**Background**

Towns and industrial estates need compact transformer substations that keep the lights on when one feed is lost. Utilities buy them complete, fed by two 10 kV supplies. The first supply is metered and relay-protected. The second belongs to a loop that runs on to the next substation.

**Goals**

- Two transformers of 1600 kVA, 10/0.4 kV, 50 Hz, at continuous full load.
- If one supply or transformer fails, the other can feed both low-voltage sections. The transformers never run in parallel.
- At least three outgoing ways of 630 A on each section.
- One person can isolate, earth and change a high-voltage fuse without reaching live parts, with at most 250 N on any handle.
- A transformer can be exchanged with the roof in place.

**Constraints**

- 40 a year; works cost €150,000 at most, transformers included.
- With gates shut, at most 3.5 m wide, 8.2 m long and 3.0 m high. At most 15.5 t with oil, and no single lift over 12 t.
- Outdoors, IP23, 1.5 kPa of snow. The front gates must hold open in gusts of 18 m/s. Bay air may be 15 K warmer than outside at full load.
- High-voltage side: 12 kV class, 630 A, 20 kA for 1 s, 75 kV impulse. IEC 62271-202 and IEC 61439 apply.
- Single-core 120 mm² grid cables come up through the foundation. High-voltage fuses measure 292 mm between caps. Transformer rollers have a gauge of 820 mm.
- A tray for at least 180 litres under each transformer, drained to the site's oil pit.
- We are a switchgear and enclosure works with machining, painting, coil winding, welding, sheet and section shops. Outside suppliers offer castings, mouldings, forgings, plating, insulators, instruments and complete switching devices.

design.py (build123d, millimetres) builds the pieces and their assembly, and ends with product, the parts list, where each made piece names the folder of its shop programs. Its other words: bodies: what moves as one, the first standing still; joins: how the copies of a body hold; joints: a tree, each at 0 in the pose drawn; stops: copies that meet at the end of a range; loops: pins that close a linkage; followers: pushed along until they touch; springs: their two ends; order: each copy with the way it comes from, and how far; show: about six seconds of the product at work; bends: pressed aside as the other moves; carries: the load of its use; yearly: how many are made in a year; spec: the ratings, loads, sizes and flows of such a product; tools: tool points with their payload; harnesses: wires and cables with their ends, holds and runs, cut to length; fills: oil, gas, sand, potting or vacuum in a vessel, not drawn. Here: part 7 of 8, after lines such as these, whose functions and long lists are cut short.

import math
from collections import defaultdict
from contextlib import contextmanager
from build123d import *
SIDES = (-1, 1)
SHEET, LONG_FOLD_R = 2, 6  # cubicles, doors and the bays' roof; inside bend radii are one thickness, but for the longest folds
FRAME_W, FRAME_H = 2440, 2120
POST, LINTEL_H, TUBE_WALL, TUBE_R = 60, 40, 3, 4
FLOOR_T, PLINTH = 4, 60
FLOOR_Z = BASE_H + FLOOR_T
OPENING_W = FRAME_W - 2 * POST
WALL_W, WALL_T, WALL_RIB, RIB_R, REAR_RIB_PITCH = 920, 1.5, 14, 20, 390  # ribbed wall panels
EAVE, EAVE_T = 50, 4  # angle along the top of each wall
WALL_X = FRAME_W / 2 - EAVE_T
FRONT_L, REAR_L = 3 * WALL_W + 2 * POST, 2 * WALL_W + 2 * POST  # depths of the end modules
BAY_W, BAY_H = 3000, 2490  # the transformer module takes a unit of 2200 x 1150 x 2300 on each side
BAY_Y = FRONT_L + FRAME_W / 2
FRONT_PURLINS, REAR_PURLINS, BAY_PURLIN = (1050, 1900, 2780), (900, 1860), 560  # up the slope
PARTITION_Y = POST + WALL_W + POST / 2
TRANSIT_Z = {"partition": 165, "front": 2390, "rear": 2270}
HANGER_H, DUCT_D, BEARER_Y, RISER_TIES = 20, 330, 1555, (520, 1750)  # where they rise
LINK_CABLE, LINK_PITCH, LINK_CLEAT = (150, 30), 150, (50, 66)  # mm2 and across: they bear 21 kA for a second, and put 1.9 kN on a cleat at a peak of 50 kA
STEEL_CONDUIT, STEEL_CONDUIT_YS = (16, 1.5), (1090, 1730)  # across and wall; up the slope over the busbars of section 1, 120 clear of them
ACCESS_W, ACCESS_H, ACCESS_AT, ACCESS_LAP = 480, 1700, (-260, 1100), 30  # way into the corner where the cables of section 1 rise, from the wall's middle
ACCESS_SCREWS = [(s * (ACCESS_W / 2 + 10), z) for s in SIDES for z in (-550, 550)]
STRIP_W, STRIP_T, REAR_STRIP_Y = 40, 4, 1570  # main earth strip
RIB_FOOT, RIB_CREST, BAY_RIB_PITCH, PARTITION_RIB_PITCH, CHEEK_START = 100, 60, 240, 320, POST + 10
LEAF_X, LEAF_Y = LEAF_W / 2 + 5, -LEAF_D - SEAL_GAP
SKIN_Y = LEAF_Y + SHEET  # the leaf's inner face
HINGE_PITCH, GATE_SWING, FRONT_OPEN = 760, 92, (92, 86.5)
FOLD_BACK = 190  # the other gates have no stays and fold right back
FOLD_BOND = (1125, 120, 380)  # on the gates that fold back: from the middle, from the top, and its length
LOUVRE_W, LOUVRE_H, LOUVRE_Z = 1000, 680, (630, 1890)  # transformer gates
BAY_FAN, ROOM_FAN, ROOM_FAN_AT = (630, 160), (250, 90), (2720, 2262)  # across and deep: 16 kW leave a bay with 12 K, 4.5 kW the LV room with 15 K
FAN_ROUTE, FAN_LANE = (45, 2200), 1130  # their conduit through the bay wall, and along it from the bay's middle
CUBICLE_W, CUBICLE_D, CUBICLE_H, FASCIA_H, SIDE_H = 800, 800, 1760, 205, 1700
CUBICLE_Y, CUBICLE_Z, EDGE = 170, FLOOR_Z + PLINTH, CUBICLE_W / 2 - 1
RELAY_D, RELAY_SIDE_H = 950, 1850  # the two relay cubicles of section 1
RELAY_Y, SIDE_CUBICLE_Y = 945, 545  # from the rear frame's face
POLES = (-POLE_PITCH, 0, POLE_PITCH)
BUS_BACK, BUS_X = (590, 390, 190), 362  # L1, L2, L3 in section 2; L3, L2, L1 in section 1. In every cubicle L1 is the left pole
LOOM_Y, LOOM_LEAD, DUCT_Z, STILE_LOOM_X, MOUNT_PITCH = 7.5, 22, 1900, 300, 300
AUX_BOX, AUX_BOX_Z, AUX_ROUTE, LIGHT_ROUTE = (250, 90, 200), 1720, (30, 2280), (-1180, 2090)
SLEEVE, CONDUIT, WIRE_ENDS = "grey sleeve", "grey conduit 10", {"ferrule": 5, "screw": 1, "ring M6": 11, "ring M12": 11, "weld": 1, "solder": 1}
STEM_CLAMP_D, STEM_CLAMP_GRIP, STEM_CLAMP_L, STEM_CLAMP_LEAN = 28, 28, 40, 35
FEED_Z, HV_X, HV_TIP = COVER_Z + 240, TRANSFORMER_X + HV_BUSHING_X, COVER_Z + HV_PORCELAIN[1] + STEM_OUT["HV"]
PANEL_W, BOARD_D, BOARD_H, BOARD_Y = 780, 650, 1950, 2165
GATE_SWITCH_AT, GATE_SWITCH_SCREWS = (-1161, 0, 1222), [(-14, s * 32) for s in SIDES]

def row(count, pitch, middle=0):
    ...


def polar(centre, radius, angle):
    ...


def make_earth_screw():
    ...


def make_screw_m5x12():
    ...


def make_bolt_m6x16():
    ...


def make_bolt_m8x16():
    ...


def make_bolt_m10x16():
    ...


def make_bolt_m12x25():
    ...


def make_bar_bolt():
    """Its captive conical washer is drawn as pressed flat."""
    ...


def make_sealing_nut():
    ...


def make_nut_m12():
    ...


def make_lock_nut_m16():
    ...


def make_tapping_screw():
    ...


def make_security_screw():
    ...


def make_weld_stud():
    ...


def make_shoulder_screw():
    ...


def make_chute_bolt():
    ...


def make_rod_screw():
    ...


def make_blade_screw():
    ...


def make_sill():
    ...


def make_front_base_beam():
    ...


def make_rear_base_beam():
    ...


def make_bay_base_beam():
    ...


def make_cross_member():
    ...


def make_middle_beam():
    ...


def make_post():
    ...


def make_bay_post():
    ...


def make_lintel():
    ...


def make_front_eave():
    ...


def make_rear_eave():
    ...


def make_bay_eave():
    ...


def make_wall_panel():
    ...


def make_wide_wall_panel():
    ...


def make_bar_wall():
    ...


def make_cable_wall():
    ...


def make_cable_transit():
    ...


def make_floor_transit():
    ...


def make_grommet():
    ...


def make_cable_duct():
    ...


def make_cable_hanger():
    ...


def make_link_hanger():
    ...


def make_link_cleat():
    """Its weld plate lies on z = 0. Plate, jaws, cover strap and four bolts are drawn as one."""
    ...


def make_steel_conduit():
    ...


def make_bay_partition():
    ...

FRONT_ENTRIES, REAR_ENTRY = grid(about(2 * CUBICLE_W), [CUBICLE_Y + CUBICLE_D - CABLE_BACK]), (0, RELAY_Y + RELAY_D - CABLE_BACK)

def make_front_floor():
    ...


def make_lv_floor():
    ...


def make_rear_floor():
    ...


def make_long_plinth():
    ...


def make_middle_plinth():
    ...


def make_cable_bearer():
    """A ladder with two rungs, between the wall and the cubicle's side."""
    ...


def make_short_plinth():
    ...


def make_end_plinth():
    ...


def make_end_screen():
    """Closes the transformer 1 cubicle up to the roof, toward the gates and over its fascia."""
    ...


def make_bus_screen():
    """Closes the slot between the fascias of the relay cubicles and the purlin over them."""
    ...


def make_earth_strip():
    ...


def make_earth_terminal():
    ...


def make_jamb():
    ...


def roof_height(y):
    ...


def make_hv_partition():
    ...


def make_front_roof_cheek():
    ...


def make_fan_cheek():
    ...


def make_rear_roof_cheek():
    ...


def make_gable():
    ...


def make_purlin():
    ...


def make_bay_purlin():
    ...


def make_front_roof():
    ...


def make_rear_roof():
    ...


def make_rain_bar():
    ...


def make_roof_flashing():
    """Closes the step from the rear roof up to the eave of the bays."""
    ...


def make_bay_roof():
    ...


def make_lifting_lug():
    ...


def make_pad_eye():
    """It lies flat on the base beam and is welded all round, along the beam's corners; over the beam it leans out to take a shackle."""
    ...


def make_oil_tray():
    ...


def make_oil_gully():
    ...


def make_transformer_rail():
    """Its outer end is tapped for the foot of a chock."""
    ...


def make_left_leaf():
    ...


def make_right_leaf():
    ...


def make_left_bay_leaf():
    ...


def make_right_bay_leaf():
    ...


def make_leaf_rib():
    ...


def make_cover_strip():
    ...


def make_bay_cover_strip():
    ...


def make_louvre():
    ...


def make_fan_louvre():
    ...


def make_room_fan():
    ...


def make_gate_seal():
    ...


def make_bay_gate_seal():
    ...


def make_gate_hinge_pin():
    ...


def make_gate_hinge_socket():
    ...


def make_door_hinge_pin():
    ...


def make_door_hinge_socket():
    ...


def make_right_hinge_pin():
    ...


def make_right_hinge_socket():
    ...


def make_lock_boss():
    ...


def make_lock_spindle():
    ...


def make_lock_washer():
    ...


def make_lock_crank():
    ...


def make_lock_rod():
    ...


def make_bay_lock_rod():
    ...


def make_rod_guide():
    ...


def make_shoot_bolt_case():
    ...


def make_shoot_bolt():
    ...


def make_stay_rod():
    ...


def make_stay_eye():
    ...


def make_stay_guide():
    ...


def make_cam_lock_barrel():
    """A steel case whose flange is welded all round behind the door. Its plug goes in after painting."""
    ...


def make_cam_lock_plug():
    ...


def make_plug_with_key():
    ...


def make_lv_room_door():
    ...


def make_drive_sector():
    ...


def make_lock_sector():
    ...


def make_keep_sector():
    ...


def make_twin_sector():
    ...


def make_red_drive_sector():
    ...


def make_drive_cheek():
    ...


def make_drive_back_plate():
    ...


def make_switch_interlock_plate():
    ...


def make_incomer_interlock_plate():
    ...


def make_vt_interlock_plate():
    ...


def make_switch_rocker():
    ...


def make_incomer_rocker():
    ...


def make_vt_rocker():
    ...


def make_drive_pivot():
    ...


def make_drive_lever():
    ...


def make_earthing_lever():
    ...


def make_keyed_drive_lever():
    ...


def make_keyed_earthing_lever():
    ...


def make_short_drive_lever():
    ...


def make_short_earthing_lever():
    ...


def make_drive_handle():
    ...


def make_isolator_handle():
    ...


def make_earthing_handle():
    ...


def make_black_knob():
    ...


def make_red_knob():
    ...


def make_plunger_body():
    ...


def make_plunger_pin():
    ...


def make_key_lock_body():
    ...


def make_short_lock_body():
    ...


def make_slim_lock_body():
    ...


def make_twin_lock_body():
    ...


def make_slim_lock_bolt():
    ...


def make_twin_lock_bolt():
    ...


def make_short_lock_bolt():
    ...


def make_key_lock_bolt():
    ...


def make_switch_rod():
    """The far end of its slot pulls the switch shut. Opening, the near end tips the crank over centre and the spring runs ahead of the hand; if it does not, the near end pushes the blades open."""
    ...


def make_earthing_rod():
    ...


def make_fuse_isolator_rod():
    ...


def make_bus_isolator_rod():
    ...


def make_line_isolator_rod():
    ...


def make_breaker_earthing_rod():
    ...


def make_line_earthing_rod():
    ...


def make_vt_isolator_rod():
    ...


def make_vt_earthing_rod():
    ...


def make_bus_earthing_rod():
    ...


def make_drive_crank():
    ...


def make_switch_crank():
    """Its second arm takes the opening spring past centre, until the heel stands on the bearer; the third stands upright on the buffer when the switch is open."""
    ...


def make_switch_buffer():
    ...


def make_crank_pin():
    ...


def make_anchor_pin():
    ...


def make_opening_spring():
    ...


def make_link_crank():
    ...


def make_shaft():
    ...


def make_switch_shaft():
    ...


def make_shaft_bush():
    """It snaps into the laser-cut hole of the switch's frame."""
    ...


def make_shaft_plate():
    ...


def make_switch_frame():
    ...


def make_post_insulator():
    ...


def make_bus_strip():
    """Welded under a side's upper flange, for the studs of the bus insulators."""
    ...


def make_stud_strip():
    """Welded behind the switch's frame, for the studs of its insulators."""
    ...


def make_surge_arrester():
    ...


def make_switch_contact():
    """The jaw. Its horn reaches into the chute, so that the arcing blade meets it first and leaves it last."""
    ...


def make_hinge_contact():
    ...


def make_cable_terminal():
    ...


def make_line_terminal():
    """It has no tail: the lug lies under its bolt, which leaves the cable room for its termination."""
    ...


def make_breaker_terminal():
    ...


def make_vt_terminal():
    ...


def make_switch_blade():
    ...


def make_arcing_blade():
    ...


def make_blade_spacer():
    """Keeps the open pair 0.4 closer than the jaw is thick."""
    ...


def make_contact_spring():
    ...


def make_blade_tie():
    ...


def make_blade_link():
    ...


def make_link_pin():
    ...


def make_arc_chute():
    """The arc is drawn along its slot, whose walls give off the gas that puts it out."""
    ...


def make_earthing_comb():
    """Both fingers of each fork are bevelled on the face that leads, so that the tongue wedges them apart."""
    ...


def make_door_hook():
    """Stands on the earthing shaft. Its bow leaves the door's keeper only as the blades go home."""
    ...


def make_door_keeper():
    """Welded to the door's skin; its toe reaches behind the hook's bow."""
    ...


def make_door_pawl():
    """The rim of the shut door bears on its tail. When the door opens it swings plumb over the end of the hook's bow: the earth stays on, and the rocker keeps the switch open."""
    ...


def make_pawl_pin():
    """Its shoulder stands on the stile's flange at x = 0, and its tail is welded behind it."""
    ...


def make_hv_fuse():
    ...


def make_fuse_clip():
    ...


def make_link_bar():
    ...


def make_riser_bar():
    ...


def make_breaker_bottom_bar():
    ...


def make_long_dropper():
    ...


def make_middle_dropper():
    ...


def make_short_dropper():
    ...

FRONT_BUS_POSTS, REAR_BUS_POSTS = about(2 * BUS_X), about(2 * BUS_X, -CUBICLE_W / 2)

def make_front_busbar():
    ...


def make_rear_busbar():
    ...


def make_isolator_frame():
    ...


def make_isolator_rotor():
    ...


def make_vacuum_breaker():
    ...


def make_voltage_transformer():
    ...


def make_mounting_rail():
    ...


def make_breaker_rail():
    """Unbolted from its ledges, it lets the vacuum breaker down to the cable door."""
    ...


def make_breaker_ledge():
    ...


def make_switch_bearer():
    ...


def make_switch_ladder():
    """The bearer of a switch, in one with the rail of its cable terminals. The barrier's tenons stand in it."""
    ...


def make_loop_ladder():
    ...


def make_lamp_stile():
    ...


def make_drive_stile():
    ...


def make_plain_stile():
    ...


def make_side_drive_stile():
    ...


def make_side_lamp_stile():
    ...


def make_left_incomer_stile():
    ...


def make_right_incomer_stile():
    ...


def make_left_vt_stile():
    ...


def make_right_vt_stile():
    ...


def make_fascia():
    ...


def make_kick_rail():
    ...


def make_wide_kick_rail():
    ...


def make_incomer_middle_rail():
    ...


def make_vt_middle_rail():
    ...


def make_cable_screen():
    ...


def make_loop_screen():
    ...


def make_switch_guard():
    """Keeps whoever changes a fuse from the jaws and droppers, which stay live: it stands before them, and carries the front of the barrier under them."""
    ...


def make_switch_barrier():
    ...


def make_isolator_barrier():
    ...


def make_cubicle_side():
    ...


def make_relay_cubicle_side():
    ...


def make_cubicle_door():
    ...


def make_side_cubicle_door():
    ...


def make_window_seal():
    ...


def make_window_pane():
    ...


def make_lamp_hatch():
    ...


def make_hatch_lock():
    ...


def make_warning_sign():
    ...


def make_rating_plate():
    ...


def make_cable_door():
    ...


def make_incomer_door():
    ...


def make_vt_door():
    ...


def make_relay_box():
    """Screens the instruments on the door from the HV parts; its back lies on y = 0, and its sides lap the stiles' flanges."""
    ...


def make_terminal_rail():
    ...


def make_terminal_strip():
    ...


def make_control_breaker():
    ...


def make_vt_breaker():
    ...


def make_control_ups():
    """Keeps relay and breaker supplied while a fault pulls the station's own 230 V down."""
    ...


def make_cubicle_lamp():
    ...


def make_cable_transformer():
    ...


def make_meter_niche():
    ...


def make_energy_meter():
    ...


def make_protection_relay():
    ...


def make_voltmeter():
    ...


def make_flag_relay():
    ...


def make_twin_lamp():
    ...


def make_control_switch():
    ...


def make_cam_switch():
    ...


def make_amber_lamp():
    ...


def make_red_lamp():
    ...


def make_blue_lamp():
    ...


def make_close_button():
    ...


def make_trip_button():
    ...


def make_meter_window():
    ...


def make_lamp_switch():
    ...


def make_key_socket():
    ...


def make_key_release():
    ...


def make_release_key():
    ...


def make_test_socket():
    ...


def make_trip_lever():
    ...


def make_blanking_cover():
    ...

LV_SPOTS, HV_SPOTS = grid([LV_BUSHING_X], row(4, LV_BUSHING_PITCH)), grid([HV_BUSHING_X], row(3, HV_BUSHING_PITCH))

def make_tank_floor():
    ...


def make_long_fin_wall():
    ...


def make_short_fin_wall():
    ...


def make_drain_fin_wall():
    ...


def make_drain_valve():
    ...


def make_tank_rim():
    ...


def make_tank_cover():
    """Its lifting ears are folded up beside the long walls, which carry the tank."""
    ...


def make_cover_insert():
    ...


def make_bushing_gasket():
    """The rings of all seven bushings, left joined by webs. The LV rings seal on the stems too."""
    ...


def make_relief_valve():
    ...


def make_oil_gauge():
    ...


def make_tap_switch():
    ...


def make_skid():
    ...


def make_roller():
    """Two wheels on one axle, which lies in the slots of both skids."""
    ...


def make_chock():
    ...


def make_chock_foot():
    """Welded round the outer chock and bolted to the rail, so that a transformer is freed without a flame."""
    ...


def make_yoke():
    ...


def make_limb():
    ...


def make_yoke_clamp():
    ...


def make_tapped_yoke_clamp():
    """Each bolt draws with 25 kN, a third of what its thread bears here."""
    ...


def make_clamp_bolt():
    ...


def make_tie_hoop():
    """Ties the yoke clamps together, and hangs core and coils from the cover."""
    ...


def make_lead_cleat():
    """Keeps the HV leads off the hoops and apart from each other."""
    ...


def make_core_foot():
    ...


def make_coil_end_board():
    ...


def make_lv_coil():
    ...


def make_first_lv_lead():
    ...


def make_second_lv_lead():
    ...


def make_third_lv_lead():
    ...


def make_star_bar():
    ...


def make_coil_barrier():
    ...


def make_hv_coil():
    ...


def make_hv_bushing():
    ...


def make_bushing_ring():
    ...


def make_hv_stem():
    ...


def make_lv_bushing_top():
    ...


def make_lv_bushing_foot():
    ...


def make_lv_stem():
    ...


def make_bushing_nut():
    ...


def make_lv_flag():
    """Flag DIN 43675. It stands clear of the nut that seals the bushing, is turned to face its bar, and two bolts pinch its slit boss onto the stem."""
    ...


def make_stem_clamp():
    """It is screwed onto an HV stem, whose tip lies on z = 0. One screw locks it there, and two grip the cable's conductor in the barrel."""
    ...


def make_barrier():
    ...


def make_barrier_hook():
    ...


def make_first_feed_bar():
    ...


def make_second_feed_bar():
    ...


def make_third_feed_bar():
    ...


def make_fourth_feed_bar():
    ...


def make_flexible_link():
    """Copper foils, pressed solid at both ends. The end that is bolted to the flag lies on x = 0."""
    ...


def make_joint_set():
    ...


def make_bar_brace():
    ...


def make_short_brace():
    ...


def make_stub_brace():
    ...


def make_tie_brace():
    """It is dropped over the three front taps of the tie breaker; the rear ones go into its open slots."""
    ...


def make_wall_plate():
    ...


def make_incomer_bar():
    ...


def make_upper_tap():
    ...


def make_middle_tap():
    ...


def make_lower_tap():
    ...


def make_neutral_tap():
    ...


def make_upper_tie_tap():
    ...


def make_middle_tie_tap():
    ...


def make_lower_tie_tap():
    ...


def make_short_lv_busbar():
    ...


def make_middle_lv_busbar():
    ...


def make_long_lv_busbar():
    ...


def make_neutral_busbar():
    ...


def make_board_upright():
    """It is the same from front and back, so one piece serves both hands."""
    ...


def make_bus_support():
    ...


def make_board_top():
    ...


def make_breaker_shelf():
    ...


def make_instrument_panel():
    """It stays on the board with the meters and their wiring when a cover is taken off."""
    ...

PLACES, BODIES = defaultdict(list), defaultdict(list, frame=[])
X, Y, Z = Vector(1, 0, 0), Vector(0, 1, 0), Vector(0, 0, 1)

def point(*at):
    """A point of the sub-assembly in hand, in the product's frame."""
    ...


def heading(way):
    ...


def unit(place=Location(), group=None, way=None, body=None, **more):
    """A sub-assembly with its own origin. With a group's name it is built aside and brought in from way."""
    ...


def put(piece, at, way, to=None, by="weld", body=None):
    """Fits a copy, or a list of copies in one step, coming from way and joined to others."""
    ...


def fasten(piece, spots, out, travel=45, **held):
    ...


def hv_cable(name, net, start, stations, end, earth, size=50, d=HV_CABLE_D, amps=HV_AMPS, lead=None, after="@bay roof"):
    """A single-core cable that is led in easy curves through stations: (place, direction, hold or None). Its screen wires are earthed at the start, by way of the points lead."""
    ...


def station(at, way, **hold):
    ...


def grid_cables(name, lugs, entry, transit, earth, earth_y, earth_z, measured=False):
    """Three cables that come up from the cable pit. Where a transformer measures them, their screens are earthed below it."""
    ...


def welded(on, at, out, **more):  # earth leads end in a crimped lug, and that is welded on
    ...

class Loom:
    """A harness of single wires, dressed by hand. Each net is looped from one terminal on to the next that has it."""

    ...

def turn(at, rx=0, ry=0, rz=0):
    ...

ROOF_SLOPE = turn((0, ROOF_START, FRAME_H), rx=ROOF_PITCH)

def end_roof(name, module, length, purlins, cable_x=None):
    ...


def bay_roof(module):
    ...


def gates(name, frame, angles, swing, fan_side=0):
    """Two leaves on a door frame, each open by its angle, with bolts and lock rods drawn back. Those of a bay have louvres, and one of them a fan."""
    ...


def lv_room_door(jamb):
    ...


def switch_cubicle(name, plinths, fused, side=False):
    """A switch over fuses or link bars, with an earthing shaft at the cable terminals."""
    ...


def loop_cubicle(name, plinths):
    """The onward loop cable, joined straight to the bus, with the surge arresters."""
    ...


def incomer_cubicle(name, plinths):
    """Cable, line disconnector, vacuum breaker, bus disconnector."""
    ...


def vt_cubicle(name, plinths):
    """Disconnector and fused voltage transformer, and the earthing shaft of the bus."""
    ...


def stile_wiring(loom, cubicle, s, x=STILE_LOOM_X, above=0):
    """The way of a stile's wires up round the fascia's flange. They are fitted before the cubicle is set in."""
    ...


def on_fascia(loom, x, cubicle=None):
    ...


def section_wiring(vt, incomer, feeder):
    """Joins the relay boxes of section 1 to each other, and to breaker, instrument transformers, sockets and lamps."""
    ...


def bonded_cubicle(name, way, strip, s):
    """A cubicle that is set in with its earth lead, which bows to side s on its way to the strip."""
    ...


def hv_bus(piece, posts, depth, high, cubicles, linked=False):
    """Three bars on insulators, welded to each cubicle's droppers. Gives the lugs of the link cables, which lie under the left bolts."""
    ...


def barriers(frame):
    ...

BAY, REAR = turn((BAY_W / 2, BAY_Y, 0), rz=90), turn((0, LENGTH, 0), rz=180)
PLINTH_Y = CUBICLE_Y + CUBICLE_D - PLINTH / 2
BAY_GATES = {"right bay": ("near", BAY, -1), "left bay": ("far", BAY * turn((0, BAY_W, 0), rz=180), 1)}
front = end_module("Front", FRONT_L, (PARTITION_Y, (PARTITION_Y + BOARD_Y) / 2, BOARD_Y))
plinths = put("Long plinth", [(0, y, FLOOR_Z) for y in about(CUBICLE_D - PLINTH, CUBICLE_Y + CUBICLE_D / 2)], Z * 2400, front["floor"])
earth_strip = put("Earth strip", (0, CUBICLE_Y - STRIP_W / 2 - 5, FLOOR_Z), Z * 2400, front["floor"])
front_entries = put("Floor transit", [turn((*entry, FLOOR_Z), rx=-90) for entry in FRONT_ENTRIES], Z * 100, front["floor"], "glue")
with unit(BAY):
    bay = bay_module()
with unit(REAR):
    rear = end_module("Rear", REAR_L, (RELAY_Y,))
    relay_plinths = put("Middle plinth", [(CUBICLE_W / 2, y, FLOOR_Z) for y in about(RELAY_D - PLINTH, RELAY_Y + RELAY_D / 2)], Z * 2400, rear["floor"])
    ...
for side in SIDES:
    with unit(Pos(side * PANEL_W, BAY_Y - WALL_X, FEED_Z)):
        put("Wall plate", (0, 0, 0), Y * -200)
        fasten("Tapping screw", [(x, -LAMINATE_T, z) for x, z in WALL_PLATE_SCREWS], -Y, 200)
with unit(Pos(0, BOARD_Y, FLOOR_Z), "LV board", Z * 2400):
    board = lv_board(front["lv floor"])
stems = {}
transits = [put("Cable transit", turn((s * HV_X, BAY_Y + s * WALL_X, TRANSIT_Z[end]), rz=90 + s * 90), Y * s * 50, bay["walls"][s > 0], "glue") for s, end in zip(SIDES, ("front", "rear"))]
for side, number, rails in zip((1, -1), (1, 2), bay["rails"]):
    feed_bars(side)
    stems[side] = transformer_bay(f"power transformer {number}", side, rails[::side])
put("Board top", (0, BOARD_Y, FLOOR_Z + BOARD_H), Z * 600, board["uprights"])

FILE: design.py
with unit(Pos(0, CUBICLE_Y, CUBICLE_Z)):
    with unit(Pos(-CUBICLE_W, 0, 0)), bonded_cubicle("incomer 2", [Y * 35 + Z * 250, Z * 2400], earth_strip, 1) as cubicle:
        section_2 = [switch_cubicle(cubicle, plinths, fused=False)]
    with bonded_cubicle("transformer 2", [Y * 35 + Z * 250, Z * 2400], earth_strip, 1) as cubicle:
        section_2.append(switch_cubicle(cubicle, plinths, fused=True))
    with unit(Pos(CUBICLE_W, 0, 0)), bonded_cubicle("loop", Z * 2400, earth_strip, -1) as cubicle:
        section_2.append(loop_cubicle(cubicle, plinths))
    hv_bus("Front busbar", FRONT_BUS_POSTS, CUBICLE_D, SIDE_H, section_2)
with unit(REAR):
    with unit(Pos(CUBICLE_W, RELAY_Y, CUBICLE_Z), "VT cubicle", Z * 2400):
        section_1 = [vt_cubicle("VT", relay_plinths)]
    with unit(Pos(0, RELAY_Y, CUBICLE_Z), "incomer 1 cubicle", Z * 2400):
        section_1.append({**incomer_cubicle("incomer 1", relay_plinths), "ct": cable_ct})
    with unit(turn((-CUBICLE_W / 2, SIDE_CUBICLE_Y, CUBICLE_Z), rz=90), "transformer 1 cubicle", [Y * -40 + Z * 100, Z * 2400]):
        feeder_1 = switch_cubicle("transformer 1", side_plinths, fused=True, side=True)
    with unit(Pos(CUBICLE_W / 2, RELAY_Y, CUBICLE_Z)):
        bus_lugs = hv_bus("Rear busbar", REAR_BUS_POSTS, RELAY_D, RELAY_SIDE_H, section_1, linked=True)[::-1]  # L1 is the bar at the back
    bearer = put("Cable bearer", (0, BEARER_Y, 0), [Y * 100, Z * 2000], [rear["walls"][0][0], section_1[1]["sides"][0]])
    end_screen = put("End screen", (0, 0, 0), Z * 600, [feeder_1["sides"][0], feeder_1["fascia"], rear["walls"][0][0]])
    rear["fronts"] = [end_screen, *(cubicle["fascia"] for cubicle in section_1)]

with unit(Pos(GATE_SWITCH_AT)):
    gate_switch = put("Gate switch", (0, 0, 0), Y * -100)
    fasten("Screw M5x12", [(x, -8, z) for x, z in GATE_SWITCH_SCREWS], -Y)
gates("front", {**front["near"], "floor": front["floor"]}, FRONT_OPEN, GATE_SWING)
for bay_name, (end, frame_place, fan_side) in BAY_GATES.items():
    with unit(frame_place):
        barriers(bay[end])
        gates(bay_name, bay[end], (0, 0), FOLD_BACK, fan_side)
with unit(turn((WALL_X, FRONT_L / 2, 0), rz=90)):
    lv_room_door(front["jambs"][0])
end_roof("Front", front, FRONT_L, FRONT_PURLINS, -HV_X / 2)
with unit(REAR):
    gates("rear", rear["near"], (GATE_SWING, GATE_SWING), FOLD_BACK)
    end_roof("Rear", rear, REAR_L, REAR_PURLINS)
    put("Roof flashing", (0, 0, 0), Z * 200, [rear["roof"], bay["eaves"][1]])
bay_roof(bay)


def transformer_cable(name, k, start, stations, s, earth):
    """Goes on through the bay wall on side s, and down into the clamp of the k-th HV bushing."""
    x, z, lean = s * (HV_X - POLES[k]), TRANSIT_Z["rear" if s > 0 else "front"], Vector(0, *polar((0, 0), 1, 90 - s * STEM_CLAMP_LEAN))
    stations = [*stations, station((x, BAY_Y + s * WALL_X, z), Y * -s, by=transits[s > 0]), *bay["hangers"][s > 0][:2][k : k + 1]]  # the shortest arches free
    end = {"on": stems[s][k], "by": "screw", "at": point(*Vector(s * HV_X, BAY_Y + s * HV_SPOTS[k][1], HV_TIP) + lean * STEM_CLAMP_L), "out": heading(lean)}
    hv_cable(name, f"L{k + 1}", start, stations, end, earth)


for k, pole in enumerate(POLES):
    in_duct = [station((pole, PARTITION_Y + DUCT_D - 14, z), Z, tie=front["duct"]) for z in RISER_TIES]
    through = station((pole, PARTITION_Y, TRANSIT_Z["partition"]), Y, by=front["transit"])
    transformer_cable("transformer 2 cable", k, section_2[1]["lugs"][k], [through, *in_duct, front["hanger"][k]], -1, welded(plinths[1], (pole + 60, PLINTH_Y, CUBICLE_Z), Z))
    with unit(REAR):
        under_side = station((pole / 2 - HV_X - 60, SIDE_CUBICLE_Y + min(pole + 320, EDGE), FLOOR_Z + PLINTH / 3), Y)
        on_plinth = welded(side_plinths[0], (PLINTH / 2 - 1.5 * CUBICLE_W, SIDE_CUBICLE_Y + pole - 80, CUBICLE_Z), Z)
        on_side = welded(section_1[1]["sides"][0], (-EDGE, RELAY_Y + RELAY_D - BUS_BACK[2 - k], CUBICLE_Z + RELAY_SIDE_H - 100), -X)
        in_corner = [station((pole - HV_X, BEARER_Y - 13, z), Z, tie=bearer) for z in RISER_TIES]
    transformer_cable("transformer 1 cable", k, feeder_1["lugs"][k], [under_side, *in_corner], 1, on_plinth)
    start, end = ({**ring, "mm2": LINK_CABLE[0]} for ring in (bus_lugs[k], feeder_1["feeds"][k]))  # compression lugs DIN 46235, 12 x 150
    hv_cable("section 1 link", f"L{k + 1}", start, [cleat[k] for cleat in rear["cleats"]], end, on_side, *LINK_CABLE)
for cubicle_name, cubicle, entry, transit in zip(("incomer 2", "loop"), section_2[::2], FRONT_ENTRIES, front_entries):
    grid_cables(cubicle_name, cubicle["lugs"], entry, transit, plinths[1], PLINTH_Y, CUBICLE_Z)
with unit(REAR):
    grid_cables("incomer 1", section_1[1]["lugs"], REAR_ENTRY, rear_entry, rear_strip, REAR_STRIP_Y, FLOOR_Z + STRIP_T, measured=True)
with unit(REAR * turn((-WALL_X, REAR_L / 2, 0), rz=-90) * Pos(ACCESS_AT[0], 0, ACCESS_AT[1])):  # shut once the cables behind it are laid
    put("Access cover", (0, 0, 0), Y * -100)
    fasten("Security screw", [(x, -SHEET, z) for x, z in ACCESS_SCREWS], -Y)

AUX_OUTLET = Vector(0, BOARD_Y - SHEET - AUX_BOX[1] / 3, FLOOR_Z + AUX_BOX_Z + AUX_BOX[2] / 2)


def auxiliary_supply(loom, duct):
    """From the duct of section 1 over the busbars in an earthed steel conduit, and along the bay partition to the LV board."""
    x, z = AUX_ROUTE
    with unit(REAR * ROOF_SLOPE):
        on_roof = [loom.hold((-x, y + s * LOOM_LEAD, -LOOM_Y), Y, rear["roof"]) for s, y in zip(SIDES, STEEL_CONDUIT_YS)]
        loom.run(*on_roof, duct=rear["conduit"])
    with unit(REAR):
        loom.run(duct, (-x, RELAY_Y + LOOM_Y, CUBICLE_Z + DUCT_Z), (-x, RELAY_Y + 80, CUBICLE_Z + DUCT_Z), (-x, RELAY_Y + 80, round(roof_height(RELAY_Y + 80)) - LOOM_Y), on_roof[0], cover=CONDUIT)
    in_bay = [loom.hold((WALL_RIB / 2 + LOOM_Y, BAY_Y + y, z), Y, bay["partition"]) for y in row(7, PARTITION_RIB_PITCH)[::-1]]
    with unit(ROOF_SLOPE):
        over_board = [loom.hold((x, y, -LOOM_Y), Y, front["roof"]) for y in (2500, 2180)]
    walls = [[(x, BAY_Y + s * WALL_X + y, z) for y in (110, -110)] for s in (1, -1)]
    end = loom.end(board["box"], AUX_OUTLET + X * x, Z, "AUX AUXN PE")
    loom.run(on_roof[-1], *walls[0], *in_bay, *walls[1], *over_board, (x, AUX_OUTLET.Y, round(roof_height(AUX_OUTLET.Y)) - LOOM_Y), end, cover=CONDUIT)


def front_lighting():
    """From the LV board along the left eave to the switch on the gate post, and back to the lamps and key sockets of section 2."""
    loom, (x, z), eave = Loom("section 2"), LIGHT_ROUTE, FRAME_H - EAVE_T - LOOM_Y
    start, top = AUX_OUTLET - X * AUX_ROUTE[0], FLOOR_Z + BOARD_H - 20
    on_cover = [loom.hold((u, BOARD_Y - SHEET - LOOM_Y, top), X, board["cover"]) for u in row(4, 330, -620)[::-1]]
    on_eave = [loom.hold((x, y, eave), Y, front["eaves"][0], after=front["eaves"][0]) for y in (1980, 1590, 1200, 820, 430)]
    through = [(x, PARTITION_Y + y, z) for y in (50, -50)]
    fork = loom.hold((x + 25, CUBICLE_Y + 50, FRAME_H), Y)
    rising = [(start.X, start.Y, top), *on_cover, (x, BOARD_Y - SHEET - LOOM_Y, top), (x, BOARD_Y - SHEET - LOOM_Y, eave)]
    loom.run(loom.end(board["box"], start, Z, "AUX N"), *rising, *on_eave[:3], *through, *on_eave[3:], (x + 25, CUBICLE_Y + 130, eave), fork, cover=CONDUIT)
    on_post = [loom.hold((x, POST + LOOM_Y, level), Z, front["near"]["posts"][0]) for level in (1950, 1650, 1350)]
    entry = Vector(GATE_SWITCH_AT) + X * 13
    end = loom.end(gate_switch, entry, Y, "AUX L N", Z)
    loom.run(fork, (x + 25, CUBICLE_Y - 40, FRAME_H), (x, POST + LOOM_Y, 2000), *on_post, (x, POST + LOOM_Y, entry.Z + 70), entry + Y * (POST + 16), end, cover=CONDUIT)
    mounts = []
    for cubicle in section_2:
        with unit(cubicle["place"]):
            for s in SIDES:
                last = cubicle is section_2[-1] and s > 0
                mounts.append(loom.run(*stile_wiring(loom, cubicle, s), on_fascia(loom, s * STILE_LOOM_X - 30, last and cubicle)))
                mounts += [on_fascia(loom, 0, cubicle)] if s < 0 else []
    level = CUBICLE_Z + DUCT_Z
    loom.run(fork, (x + 25, CUBICLE_Y + 85, FRAME_H), (x + 25, CUBICLE_Y + 85, level), (x + 25, CUBICLE_Y + LOOM_Y, level), *mounts, cover=CONDUIT)


def fan_wiring():
    """From the LV board under the roof to the fan of its room, and along the bay wall to the two gate posts, where a loop crosses to each fan's leaf."""
    loom, (x, z), nets = Loom("fans", cover=CONDUIT), FAN_ROUTE, "FAN FANN PE"
    start, wall, rim = AUX_OUTLET + X * 2 * x, BAY_Y - WALL_X, WALL_X - ROOM_FAN[1] / 2
    with unit(ROOF_SLOPE):
        first, fork, last = (loom.hold((start.X, y, -LOOM_Y), Y, on) for y, on in ((2180, front["roof"]), (2260, None), (2500, front["roof"])))
        across = [loom.hold((u, 2330, -LOOM_Y), X, front["roof"]) for u in row(3, 380, 680)]
        loom.run(fork, (start.X, 2330, -LOOM_Y), *across)
    loom.run(loom.end(board["box"], start, Z, nets), (start.X, start.Y, round(roof_height(start.Y)) - LOOM_Y), first, fork)
    y, top = loom.holds[across[-1]]["at"][1:]
    loom.run(across[-1], (rim, y, top), (rim, y, ROOM_FAN_AT[1]), loom.end(front["fan"], (rim, ROOM_FAN_AT[0] - ROOM_FAN[0] / 2, ROOM_FAN_AT[1]), -Y, nets))
    fork = loom.run(fork, last, (x, wall - 110, z), loom.hold((x, wall + 35, z), Y))
    for s, (end, frame_place, hand) in zip((1, -1), BAY_GATES.values()):
        fan, leaf, post = bay[end]["fan"]
        ribs = [loom.hold((s * (BAY_W / 4 - POST / 2 + k * BAY_RIB_PITCH), wall + WALL_RIB + LOOM_Y, z), X, bay["walls"][0][0]) for k in (-1.5, 2.5)]
        flats = [loom.hold((s * u, wall + WALL_T + LOOM_Y, z), X, bay["walls"][0][0]) for u in (680, 1000)]
        loom.run(fork, *((u, BAY_Y - FAN_LANE, z) for u in (x, s * 160)), (s * 280, wall + WALL_RIB + LOOM_Y, z), ribs[0], *flats, ribs[1])
        with unit(frame_place):
            inside, edge, level = hand * (OPENING_W / 2 - LOOM_Y), hand * (LEAF_X + LOUVRE_W / 2 + 20), LOUVRE_Z[1]
            on_post = loom.run(ribs[1], (inside, POST + 25, z), (inside, POST / 3, z), loom.hold((inside, POST / 3, level - 80), Z, post))
            on_leaf = loom.hold((edge, SKIN_Y + LOOM_Y, level - 150), Z, leaf)
            loom.run(on_post, (inside, POST / 3, level - 330), (hand * FOLD_BOND[0], 60, level - 420), (edge, 0, level - 330), on_leaf, slack=10)
            ring = Vector(hand * (LEAF_X + BAY_FAN[0] / 2), 30, level)
            loom.run(on_leaf, (edge, SKIN_Y + LOOM_Y, level - 100), (edge - hand * 10, ring.Y, level - 50), (edge - hand * 60, ring.Y, level), loom.end(fan, ring, X * hand, nets, Y))


auxiliary_supply(*section_wiring(*section_1, feeder_1))
front_lighting()
fan_wiring()


def copies(piece, name):
    return [at * piece for at in PLACES[name]]


if __name__ == "__main__":
    assembly = Compound(children=[
        *copies(make_earth_screw(), "Earth screw"),  # Earth screw
        *copies(make_screw_m5x12(), "Screw M5x12"),  # Screw M5x12
        *copies(make_bolt_m6x16(), "Bolt M6x16"),  # Bolt M6x16
        *copies(make_bolt_m8x16(), "Bolt M8x16"),  # Bolt M8x16
        *copies(make_bolt_m10x16(), "Bolt M10x16"),  # Bolt M10x16
        *copies(make_bolt_m12x25(), "Bolt M12x25"),  # Bolt M12x25
        *copies(make_bar_bolt(), "Bar bolt"),  # Bar bolt
        *copies(make_sealing_nut(), "Sealing nut"),  # Sealing nut
        *copies(make_nut_m12(), "Nut M12"),  # Nut M12
        *copies(make_lock_nut_m16(), "Lock nut M16"),  # Lock nut M16
        *copies(make_tapping_screw(), "Tapping screw"),  # Tapping screw
        *copies(make_security_screw(), "Security screw"),  # Security screw
        *copies(make_weld_stud(), "Weld stud"),  # Weld stud
        *copies(make_shoulder_screw(), "Shoulder screw"),  # Shoulder screw
        *copies(make_blade_screw(), "Blade screw"),  # Blade screw
        *copies(make_sill(), "Sill"),  # Sill
        *copies(make_front_base_beam(), "Front base beam"),  # Front base beam
        *copies(make_rear_base_beam(), "Rear base beam"),  # Rear base beam
        *copies(make_bay_base_beam(), "Bay base beam"),  # Bay base beam
        *copies(make_cross_member(), "Cross member"),  # Cross member
        *copies(make_middle_beam(), "Middle beam"),  # Middle beam
        *copies(make_post(), "Post"),  # Post
        *copies(make_bay_post(), "Bay post"),  # Bay post
        *copies(make_lintel(), "Lintel"),  # Lintel
        *copies(make_front_eave(), "Front eave"),  # Front eave
        *copies(make_rear_eave(), "Rear eave"),  # Rear eave
        *copies(make_bay_eave(), "Bay eave"),  # Bay eave
        *copies(make_wall_panel(), "Wall panel"),  # Wall panel
        *copies(make_wide_wall_panel(), "Wide wall panel"),  # Wide wall panel
        *copies(make_bar_wall(), "Bar wall"),  # Bar wall
        *copies(make_cable_wall(), "Cable wall"),  # Cable wall
        *copies(make_cable_transit(), "Cable transit"),  # Cable transit
        *copies(make_floor_transit(), "Floor transit"),  # Floor transit
        *copies(make_grommet(), "Grommet"),  # Grommet
        *copies(make_cable_duct(), "Cable duct"),  # Cable duct
        *copies(make_cable_hanger(), "Cable hanger"),  # Cable hanger
        *copies(make_link_hanger(), "Link hanger"),  # Link hanger
        *copies(make_link_cleat(), "Link cleat"),  # Link cleat
        *copies(make_steel_conduit(), "Steel conduit"),  # Steel conduit
        *copies(make_bay_partition(), "Bay partition"),  # Bay partition
        *copies(make_front_floor(), "Front floor"),  # Front floor
        *copies(make_lv_floor(), "LV floor"),  # LV floor
        *copies(make_rear_floor(), "Rear floor"),  # Rear floor
        *copies(make_long_plinth(), "Long plinth"),  # Long plinth
        *copies(make_middle_plinth(), "Middle plinth"),  # Middle plinth
        *copies(make_cable_bearer(), "Cable bearer"),  # Cable bearer
        *copies(make_short_plinth(), "Short plinth"),  # Short plinth
        *copies(make_end_plinth(), "End plinth"),  # End plinth
        *copies(make_end_screen(), "End screen"),  # End screen
        *copies(make_bus_screen(), "Bus screen"),  # Bus screen
        *copies(make_earth_strip(), "Earth strip"),  # Earth strip
        *copies(make_earth_terminal(), "Earth terminal"),  # Earth terminal
        *copies(make_jamb(), "Jamb"),  # Jamb
        *copies(make_hv_partition(), "HV partition"),  # HV partition
        *copies(make_front_roof_cheek(), "Front roof cheek"),  # Front roof cheek
        *copies(make_fan_cheek(), "Fan cheek"),  # Fan cheek
        *copies(make_rear_roof_cheek(), "Rear roof cheek"),  # Rear roof cheek
        *copies(make_gable(), "Gable"),  # Gable
        *copies(make_purlin(), "Purlin"),  # Purlin
        *copies(make_bay_purlin(), "Bay purlin"),  # Bay purlin
        *copies(make_front_roof(), "Front roof"),  # Front roof
        *copies(make_rear_roof(), "Rear roof"),  # Rear roof
        *copies(make_rain_bar(), "Rain bar"),  # Rain bar
        *copies(make_roof_flashing(), "Roof flashing"),  # Roof flashing
        *copies(make_bay_roof(), "Bay roof"),  # Bay roof
        *copies(make_lifting_lug(), "Lifting lug"),  # Lifting lug
        *copies(make_pad_eye(), "Pad eye"),  # Pad eye
        *copies(make_oil_tray(), "Oil tray"),  # Oil tray
        *copies(make_oil_gully(), "Oil gully"),  # Oil gully
        *copies(make_transformer_rail(), "Transformer rail"),  # Transformer rail
        *copies(make_left_leaf(), "Left leaf"),  # Left leaf
        *copies(make_right_leaf(), "Right leaf"),  # Right leaf

        *copies(make_left_bay_leaf(), "Left bay leaf"),  # Left bay leaf
        *copies(make_right_bay_leaf(), "Right bay leaf"),  # Right bay leaf
        *copies(make_leaf_rib(), "Leaf rib"),  # Leaf rib
        *copies(make_cover_strip(), "Cover strip"),  # Cover strip
        *copies(make_bay_cover_strip(), "Bay cover strip"),  # Bay cover strip
        *copies(make_louvre(), "Louvre"),  # Louvre
        *copies(make_fan_louvre(), "Fan louvre"),  # Fan louvre
        *copies(make_room_fan(), "Room fan"),  # Room fan
        *copies(make_gate_seal(), "Gate seal"),  # Gate seal
        *copies(make_bay_gate_seal(), "Bay gate seal"),  # Bay gate seal
        *copies(make_gate_hinge_pin(), "Gate hinge pin"),  # Gate hinge pin
        *copies(make_gate_hinge_socket(), "Gate hinge socket"),  # Gate hinge socket
        *copies(make_door_hinge_pin(), "Door hinge pin"),  # Door hinge pin
        *copies(make_door_hinge_socket(), "Door hinge socket"),  # Door hinge socket
        *copies(make_right_hinge_pin(), "Right hinge pin"),  # Right hinge pin
        *copies(make_right_hinge_socket(), "Right hinge socket"),  # Right hinge socket
        *copies(make_lock_boss(), "Lock boss"),  # Lock boss
        *copies(make_lock_spindle(), "Lock spindle"),  # Lock spindle
        *copies(make_lock_washer(), "Lock washer"),  # Lock washer
        *copies(make_lock_crank(), "Lock crank"),  # Lock crank
        *copies(make_lock_rod(), "Lock rod"),  # Lock rod
        *copies(make_bay_lock_rod(), "Bay lock rod"),  # Bay lock rod
        *copies(make_rod_guide(), "Rod guide"),  # Rod guide
        *copies(make_shoot_bolt_case(), "Shoot bolt case"),  # Shoot bolt case
        *copies(make_shoot_bolt(), "Shoot bolt"),  # Shoot bolt
        *copies(make_stay_rod(), "Stay rod"),  # Stay rod
        *copies(make_stay_eye(), "Stay eye"),  # Stay eye
        *copies(make_stay_guide(), "Stay guide"),  # Stay guide
        *copies(make_cam_lock_barrel(), "Cam lock barrel"),  # Cam lock barrel
        *copies(make_cam_lock_plug(), "Cam lock plug"),  # Cam lock plug
        *copies(make_plug_with_key(), "Plug with key"),  # Plug with key
        *copies(make_lv_room_door(), "LV room door"),  # LV room door
        *copies(make_drive_sector(), "Drive sector"),  # Drive sector
        *copies(make_red_drive_sector(), "Red drive sector"),  # Red drive sector
        *copies(make_drive_cheek(), "Drive cheek"),  # Drive cheek
        *copies(make_lock_sector(), "Lock sector"),  # Lock sector
        *copies(make_drive_back_plate(), "Drive back plate"),  # Drive back plate
        *copies(make_switch_interlock_plate(), "Switch interlock plate"),  # Switch interlock plate
        *copies(make_incomer_interlock_plate(), "Incomer interlock plate"),  # Incomer interlock plate
        *copies(make_vt_interlock_plate(), "VT interlock plate"),  # VT interlock plate
        *copies(make_switch_rocker(), "Switch rocker"),  # Switch rocker
        *copies(make_incomer_rocker(), "Incomer rocker"),  # Incomer rocker
        *copies(make_vt_rocker(), "VT rocker"),  # VT rocker
        *copies(make_drive_pivot(), "Drive pivot"),  # Drive pivot
        *copies(make_drive_lever(), "Drive lever"),  # Drive lever
        *copies(make_earthing_lever(), "Earthing lever"),  # Earthing lever
        *copies(make_keyed_drive_lever(), "Keyed drive lever"),  # Keyed drive lever
        *copies(make_keyed_earthing_lever(), "Keyed earthing lever"),  # Keyed earthing lever
        *copies(make_short_drive_lever(), "Short drive lever"),  # Short drive lever
        *copies(make_short_earthing_lever(), "Short earthing lever"),  # Short earthing lever
        *copies(make_drive_handle(), "Drive handle"),  # Drive handle
        *copies(make_isolator_handle(), "Isolator handle"),  # Isolator handle
        *copies(make_earthing_handle(), "Earthing handle"),  # Earthing handle
        *copies(make_black_knob(), "Black knob"),  # Black knob
        *copies(make_red_knob(), "Red knob"),  # Red knob
        *copies(make_plunger_body(), "Plunger body"),  # Plunger body
        *copies(make_plunger_pin(), "Plunger pin"),  # Plunger pin
        *copies(make_key_lock_body(), "Key lock body"),  # Key lock body
        *copies(make_key_lock_bolt(), "Key lock bolt"),  # Key lock bolt
        *copies(make_short_lock_body(), "Short lock body"),  # Short lock body
        *copies(make_short_lock_bolt(), "Short lock bolt"),  # Short lock bolt
        *copies(make_slim_lock_body(), "Slim lock body"),  # Slim lock body
        *copies(make_slim_lock_bolt(), "Slim lock bolt"),  # Slim lock bolt
        *copies(make_twin_lock_body(), "Twin lock body"),  # Twin lock body
        *copies(make_twin_lock_bolt(), "Twin lock bolt"),  # Twin lock bolt
        *copies(make_keep_sector(), "Keep sector"),  # Keep sector
        *copies(make_twin_sector(), "Twin sector"),  # Twin sector
        *copies(make_stud_strip(), "Stud strip"),  # Stud strip
        *copies(make_switch_rod(), "Switch rod"),  # Switch rod
        *copies(make_earthing_rod(), "Earthing rod"),  # Earthing rod
        *copies(make_fuse_isolator_rod(), "Fuse isolator rod"),  # Fuse isolator rod
        *copies(make_bus_isolator_rod(), "Bus isolator rod"),  # Bus isolator rod
        *copies(make_line_isolator_rod(), "Line isolator rod"),  # Line isolator rod
        *copies(make_breaker_earthing_rod(), "Breaker earthing rod"),  # Breaker earthing rod
        *copies(make_line_earthing_rod(), "Line earthing rod"),  # Line earthing rod
        *copies(make_vt_isolator_rod(), "VT isolator rod"),  # VT isolator rod
        *copies(make_vt_earthing_rod(), "VT earthing rod"),  # VT earthing rod
        *copies(make_bus_earthing_rod(), "Bus earthing rod"),  # Bus earthing rod
        *copies(make_chute_bolt(), "Chute bolt"),  # Chute bolt
        *copies(make_rod_screw(), "Rod screw"),  # Rod screw
        *copies(make_drive_crank(), "Drive crank"),  # Drive crank
        *copies(make_switch_crank(), "Switch crank"),  # Switch crank
        *copies(make_switch_buffer(), "Switch buffer"),  # Switch buffer
        *copies(make_crank_pin(), "Crank pin"),  # Crank pin
        *copies(make_anchor_pin(), "Anchor pin"),  # Anchor pin
        *copies(make_opening_spring(), "Opening spring"),  # Opening spring
        *copies(make_link_crank(), "Link crank"),  # Link crank
        *copies(make_shaft(), "Shaft"),  # Shaft
        *copies(make_switch_shaft(), "Switch shaft"),  # Switch shaft
        *copies(make_shaft_bush(), "Shaft bush"),  # Shaft bush
        *copies(make_shaft_plate(), "Shaft plate"),  # Shaft plate
        *copies(make_switch_frame(), "Switch frame"),  # Switch frame
        *copies(make_post_insulator(), "Post insulator"),  # Post insulator
        *copies(make_bus_strip(), "Bus strip"),  # Bus strip
        *copies(make_surge_arrester(), "Surge arrester"),  # Surge arrester
        *copies(make_switch_contact(), "Switch contact"),  # Switch contact
        *copies(make_hinge_contact(), "Hinge contact"),  # Hinge contact
        *copies(make_cable_terminal(), "Cable terminal"),  # Cable terminal
        *copies(make_line_terminal(), "Line terminal"),  # Line terminal
        *copies(make_breaker_terminal(), "Breaker terminal"),  # Breaker terminal
        *copies(make_vt_terminal(), "VT terminal"),  # VT terminal
        *copies(make_switch_blade(), "Switch blade"),  # Switch blade
        *copies(make_arcing_blade(), "Arcing blade"),  # Arcing blade
        *copies(make_blade_spacer(), "Blade spacer"),  # Blade spacer
        *copies(make_contact_spring(), "Contact spring"),  # Contact spring
        *copies(make_blade_tie(), "Blade tie"),  # Blade tie
        *copies(make_blade_link(), "Blade link"),  # Blade link
        *copies(make_link_pin(), "Link pin"),  # Link pin
        *copies(make_arc_chute(), "Arc chute"),  # Arc chute
        *copies(make_earthing_comb(), "Earthing comb"),  # Earthing comb
        *copies(make_door_hook(), "Door hook"),  # Door hook
        *copies(make_door_keeper(), "Door keeper"),  # Door keeper
        *copies(make_door_pawl(), "Door pawl"),  # Door pawl
        *copies(make_pawl_pin(), "Pawl pin"),  # Pawl pin
        *copies(make_hv_fuse(), "HV fuse"),  # HV fuse
        *copies(make_fuse_clip(), "Fuse clip"),  # Fuse clip
        *copies(make_link_bar(), "Link bar"),  # Link bar
        *copies(make_riser_bar(), "Riser bar"),  # Riser bar
        *copies(make_breaker_bottom_bar(), "Breaker bottom bar"),  # Breaker bottom bar
        *copies(make_long_dropper(), "Long dropper"),  # Long dropper
        *copies(make_middle_dropper(), "Middle dropper"),  # Middle dropper
        *copies(make_short_dropper(), "Short dropper"),  # Short dropper
        *copies(make_front_busbar(), "Front busbar"),  # Front busbar
        *copies(make_rear_busbar(), "Rear busbar"),  # Rear busbar
        *copies(make_isolator_frame(), "Isolator frame"),  # Isolator frame
        *copies(make_isolator_rotor(), "Isolator rotor"),  # Isolator rotor
        *copies(make_vacuum_breaker(), "Vacuum breaker"),  # Vacuum breaker
        *copies(make_voltage_transformer(), "Voltage transformer"),  # Voltage transformer
        *copies(make_mounting_rail(), "Mounting rail"),  # Mounting rail
        *copies(make_breaker_rail(), "Breaker rail"),  # Breaker rail
        *copies(make_breaker_ledge(), "Breaker ledge"),  # Breaker ledge
        *copies(make_switch_bearer(), "Switch bearer"),  # Switch bearer
        *copies(make_switch_ladder(), "Switch ladder"),  # Switch ladder
        *copies(make_loop_ladder(), "Loop ladder"),  # Loop ladder
        *copies(make_lamp_stile(), "Lamp stile"),  # Lamp stile
        *copies(make_drive_stile(), "Drive stile"),  # Drive stile
        *copies(make_plain_stile(), "Plain stile"),  # Plain stile
        *copies(make_side_drive_stile(), "Side drive stile"),  # Side drive stile
        *copies(make_side_lamp_stile(), "Side lamp stile"),  # Side lamp stile
        *copies(make_left_incomer_stile(), "Left incomer stile"),  # Left incomer stile
        *copies(make_right_incomer_stile(), "Right incomer stile"),  # Right incomer stile
        *copies(make_left_vt_stile(), "Left VT stile"),  # Left VT stile
        *copies(make_right_vt_stile(), "Right VT stile"),  # Right VT stile
        *copies(make_fascia(), "Fascia"),  # Fascia
        *copies(make_kick_rail(), "Kick rail"),  # Kick rail
        *copies(make_wide_kick_rail(), "Wide kick rail"),  # Wide kick rail
        *copies(make_incomer_middle_rail(), "Incomer middle rail"),  # Incomer middle rail
        *copies(make_vt_middle_rail(), "VT middle rail"),  # VT middle rail
        *copies(make_cable_screen(), "Cable screen"),  # Cable screen
        *copies(make_loop_screen(), "Loop screen"),  # Loop screen
        *copies(make_switch_guard(), "Switch guard"),  # Switch guard
        *copies(make_switch_barrier(), "Switch barrier"),  # Switch barrier
        *copies(make_isolator_barrier(), "Isolator barrier"),  # Isolator barrier
        *copies(make_cubicle_side(), "Cubicle side"),  # Cubicle side
        *copies(make_relay_cubicle_side(), "Relay cubicle side"),  # Relay cubicle side
        *copies(make_cubicle_door(), "Cubicle door"),  # Cubicle door
        *copies(make_side_cubicle_door(), "Side cubicle door"),  # Side cubicle door
        *copies(make_window_seal(), "Window seal"),  # Window seal
        *copies(make_window_pane(), "Window pane"),  # Window pane
        *copies(make_lamp_hatch(), "Lamp hatch"),  # Lamp hatch
        *copies(make_hatch_lock(), "Hatch lock"),  # Hatch lock
        *copies(make_warning_sign(), "Warning sign"),  # Warning sign
        *copies(make_rating_plate(), "Rating plate"),  # Rating plate
        *copies(make_cable_door(), "Cable door"),  # Cable door
        *copies(make_incomer_door(), "Incomer door"),  # Incomer door
        *copies(make_vt_door(), "VT door"),  # VT door
        *copies(make_relay_box(), "Relay box"),  # Relay box
        *copies(make_terminal_rail(), "Terminal rail"),  # Terminal rail
        *copies(make_terminal_strip(), "Terminal strip"),  # Terminal strip
        *copies(make_control_breaker(), "Control breaker"),  # Control breaker
        *copies(make_vt_breaker(), "VT breaker"),  # VT breaker
        *copies(make_control_ups(), "Control UPS"),  # Control UPS
        *copies(make_cubicle_lamp(), "Cubicle lamp"),  # Cubicle lamp
        *copies(make_cable_transformer(), "Cable transformer"),  # Cable transformer
        *copies(make_meter_niche(), "Meter niche"),  # Meter niche
        *copies(make_energy_meter(), "Energy meter"),  # Energy meter
        *copies(make_protection_relay(), "Protection relay"),  # Protection relay
        *copies(make_voltmeter(), "Voltmeter"),  # Voltmeter
        *copies(make_flag_relay(), "Flag relay"),  # Flag relay
        *copies(make_twin_lamp(), "Twin lamp"),  # Twin lamp
        *copies(make_control_switch(), "Control switch"),  # Control switch
        *copies(make_cam_switch(), "Cam switch"),  # Cam switch
        *copies(make_amber_lamp(), "Amber lamp"),  # Amber lamp
        *copies(make_red_lamp(), "Red lamp"),  # Red lamp
        *copies(make_blue_lamp(), "Blue lamp"),  # Blue lamp
        *copies(make_close_button(), "Close button"),  # Close button
        *copies(make_trip_button(), "Trip button"),  # Trip button
        *copies(make_meter_window(), "Meter window"),  # Meter window
        *copies(make_lamp_switch(), "Lamp switch"),  # Lamp switch
        *copies(make_key_socket(), "Key socket"),  # Key socket
        *copies(make_key_release(), "Key release"),  # Key release
        *copies(make_release_key(), "Release key"),  # Release key
        *copies(make_test_socket(), "Test socket"),  # Test socket
        *copies(make_trip_lever(), "Trip lever"),  # Trip lever
        *copies(make_blanking_cover(), "Blanking cover"),  # Blanking cover
        *copies(make_tank_floor(), "Tank floor"),  # Tank floor
        *copies(make_long_fin_wall(), "Long fin wall"),  # Long fin wall
        *copies(make_short_fin_wall(), "Short fin wall"),  # Short fin wall
        *copies(make_drain_fin_wall(), "Drain fin wall"),  # Drain fin wall
        *copies(make_drain_valve(), "Drain valve"),  # Drain valve
        *copies(make_tank_rim(), "Tank rim"),  # Tank rim
        *copies(make_tank_cover(), "Tank cover"),  # Tank cover
        *copies(make_cover_insert(), "Cover insert"),  # Cover insert
        *copies(make_bushing_gasket(), "Bushing gasket"),  # Bushing gasket
        *copies(make_relief_valve(), "Relief valve"),  # Relief valve
        *copies(make_oil_gauge(), "Oil gauge"),  # Oil gauge
        *copies(make_tap_switch(), "Tap switch"),  # Tap switch
        *copies(make_skid(), "Skid"),  # Skid
        *copies(make_roller(), "Roller"),  # Roller
        *copies(make_chock(), "Chock"),  # Chock
        *copies(make_chock_foot(), "Chock foot"),  # Chock foot
        *copies(make_limb(), "Limb"),  # Limb
        *copies(make_yoke(), "Yoke"),  # Yoke
        *copies(make_yoke_clamp(), "Yoke clamp"),  # Yoke clamp
        *copies(make_tapped_yoke_clamp(), "Tapped yoke clamp"),  # Tapped yoke clamp
        *copies(make_clamp_bolt(), "Clamp bolt"),  # Clamp bolt
        *copies(make_tie_hoop(), "Tie hoop"),  # Tie hoop
        *copies(make_lead_cleat(), "Lead cleat"),  # Lead cleat
        *copies(make_core_foot(), "Core foot"),  # Core foot
        *copies(make_coil_end_board(), "Coil end board"),  # Coil end board
        *copies(make_lv_coil(), "LV coil"),  # LV coil
        *copies(make_first_lv_lead(), "First LV lead"),  # First LV lead
        *copies(make_second_lv_lead(), "Second LV lead"),  # Second LV lead
        *copies(make_third_lv_lead(), "Third LV lead"),  # Third LV lead
        *copies(make_star_bar(), "Star bar"),  # Star bar
        *copies(make_coil_barrier(), "Coil barrier"),  # Coil barrier
        *copies(make_hv_coil(), "HV coil"),  # HV coil
        *copies(make_hv_bushing(), "HV bushing"),  # HV bushing
        *copies(make_bushing_ring(), "Bushing ring"),  # Bushing ring
        *copies(make_hv_stem(), "HV stem"),  # HV stem
        *copies(make_lv_bushing_top(), "LV bushing top"),  # LV bushing top
        *copies(make_lv_bushing_foot(), "LV bushing foot"),  # LV bushing foot
        *copies(make_lv_stem(), "LV stem"),  # LV stem
        *copies(make_lv_flag(), "LV flag"),  # LV flag
        *copies(make_bushing_nut(), "Bushing nut"),  # Bushing nut
        *copies(make_stem_clamp(), "Stem clamp"),  # Stem clamp
        *copies(make_barrier(), "Barrier"),  # Barrier
        *copies(make_barrier_hook(), "Barrier hook"),  # Barrier hook
        *copies(make_first_feed_bar(), "First feed bar"),  # First feed bar
        *copies(make_second_feed_bar(), "Second feed bar"),  # Second feed bar
        *copies(make_third_feed_bar(), "Third feed bar"),  # Third feed bar
        *copies(make_fourth_feed_bar(), "Fourth feed bar"),  # Fourth feed bar
        *copies(make_bar_brace(), "Bar brace"),  # Bar brace
        *copies(make_tie_brace(), "Tie brace"),  # Tie brace
        *copies(make_short_brace(), "Short brace"),  # Short brace
        *copies(make_stub_brace(), "Stub brace"),  # Stub brace
        *copies(make_flexible_link(), "Flexible link"),  # Flexible link
        *copies(make_joint_set(), "Joint set"),  # Joint set
        *copies(make_wall_plate(), "Wall plate"),  # Wall plate
        *copies(make_incomer_bar(), "Incomer bar"),  # Incomer bar
        *copies(make_upper_tap(), "Upper tap"),  # Upper tap
        *copies(make_middle_tap(), "Middle tap"),  # Middle tap
        *copies(make_lower_tap(), "Lower tap"),  # Lower tap
        *copies(make_neutral_tap(), "Neutral tap"),  # Neutral tap
        *copies(make_upper_tie_tap(), "Upper tie tap"),  # Upper tie tap
        *copies(make_middle_tie_tap(), "Middle tie tap"),  # Middle tie tap
        *copies(make_lower_tie_tap(), "Lower tie tap"),  # Lower tie tap
        *copies(make_short_lv_busbar(), "Short LV busbar"),  # Short LV busbar
        *copies(make_middle_lv_busbar(), "Middle LV busbar"),  # Middle LV busbar
        *copies(make_long_lv_busbar(), "Long LV busbar"),  # Long LV busbar
        *copies(make_neutral_busbar(), "Neutral busbar"),  # Neutral busbar
        *copies(make_board_upright(), "Board upright"),  # Board upright
        *copies(make_bus_support(), "Bus support"),  # Bus support
        *copies(make_board_top(), "Board top"),  # Board top
        *copies(make_breaker_shelf(), "Breaker shelf"),  # Breaker shelf
        *copies(make_instrument_panel(), "Instrument panel"),  # Instrument panel
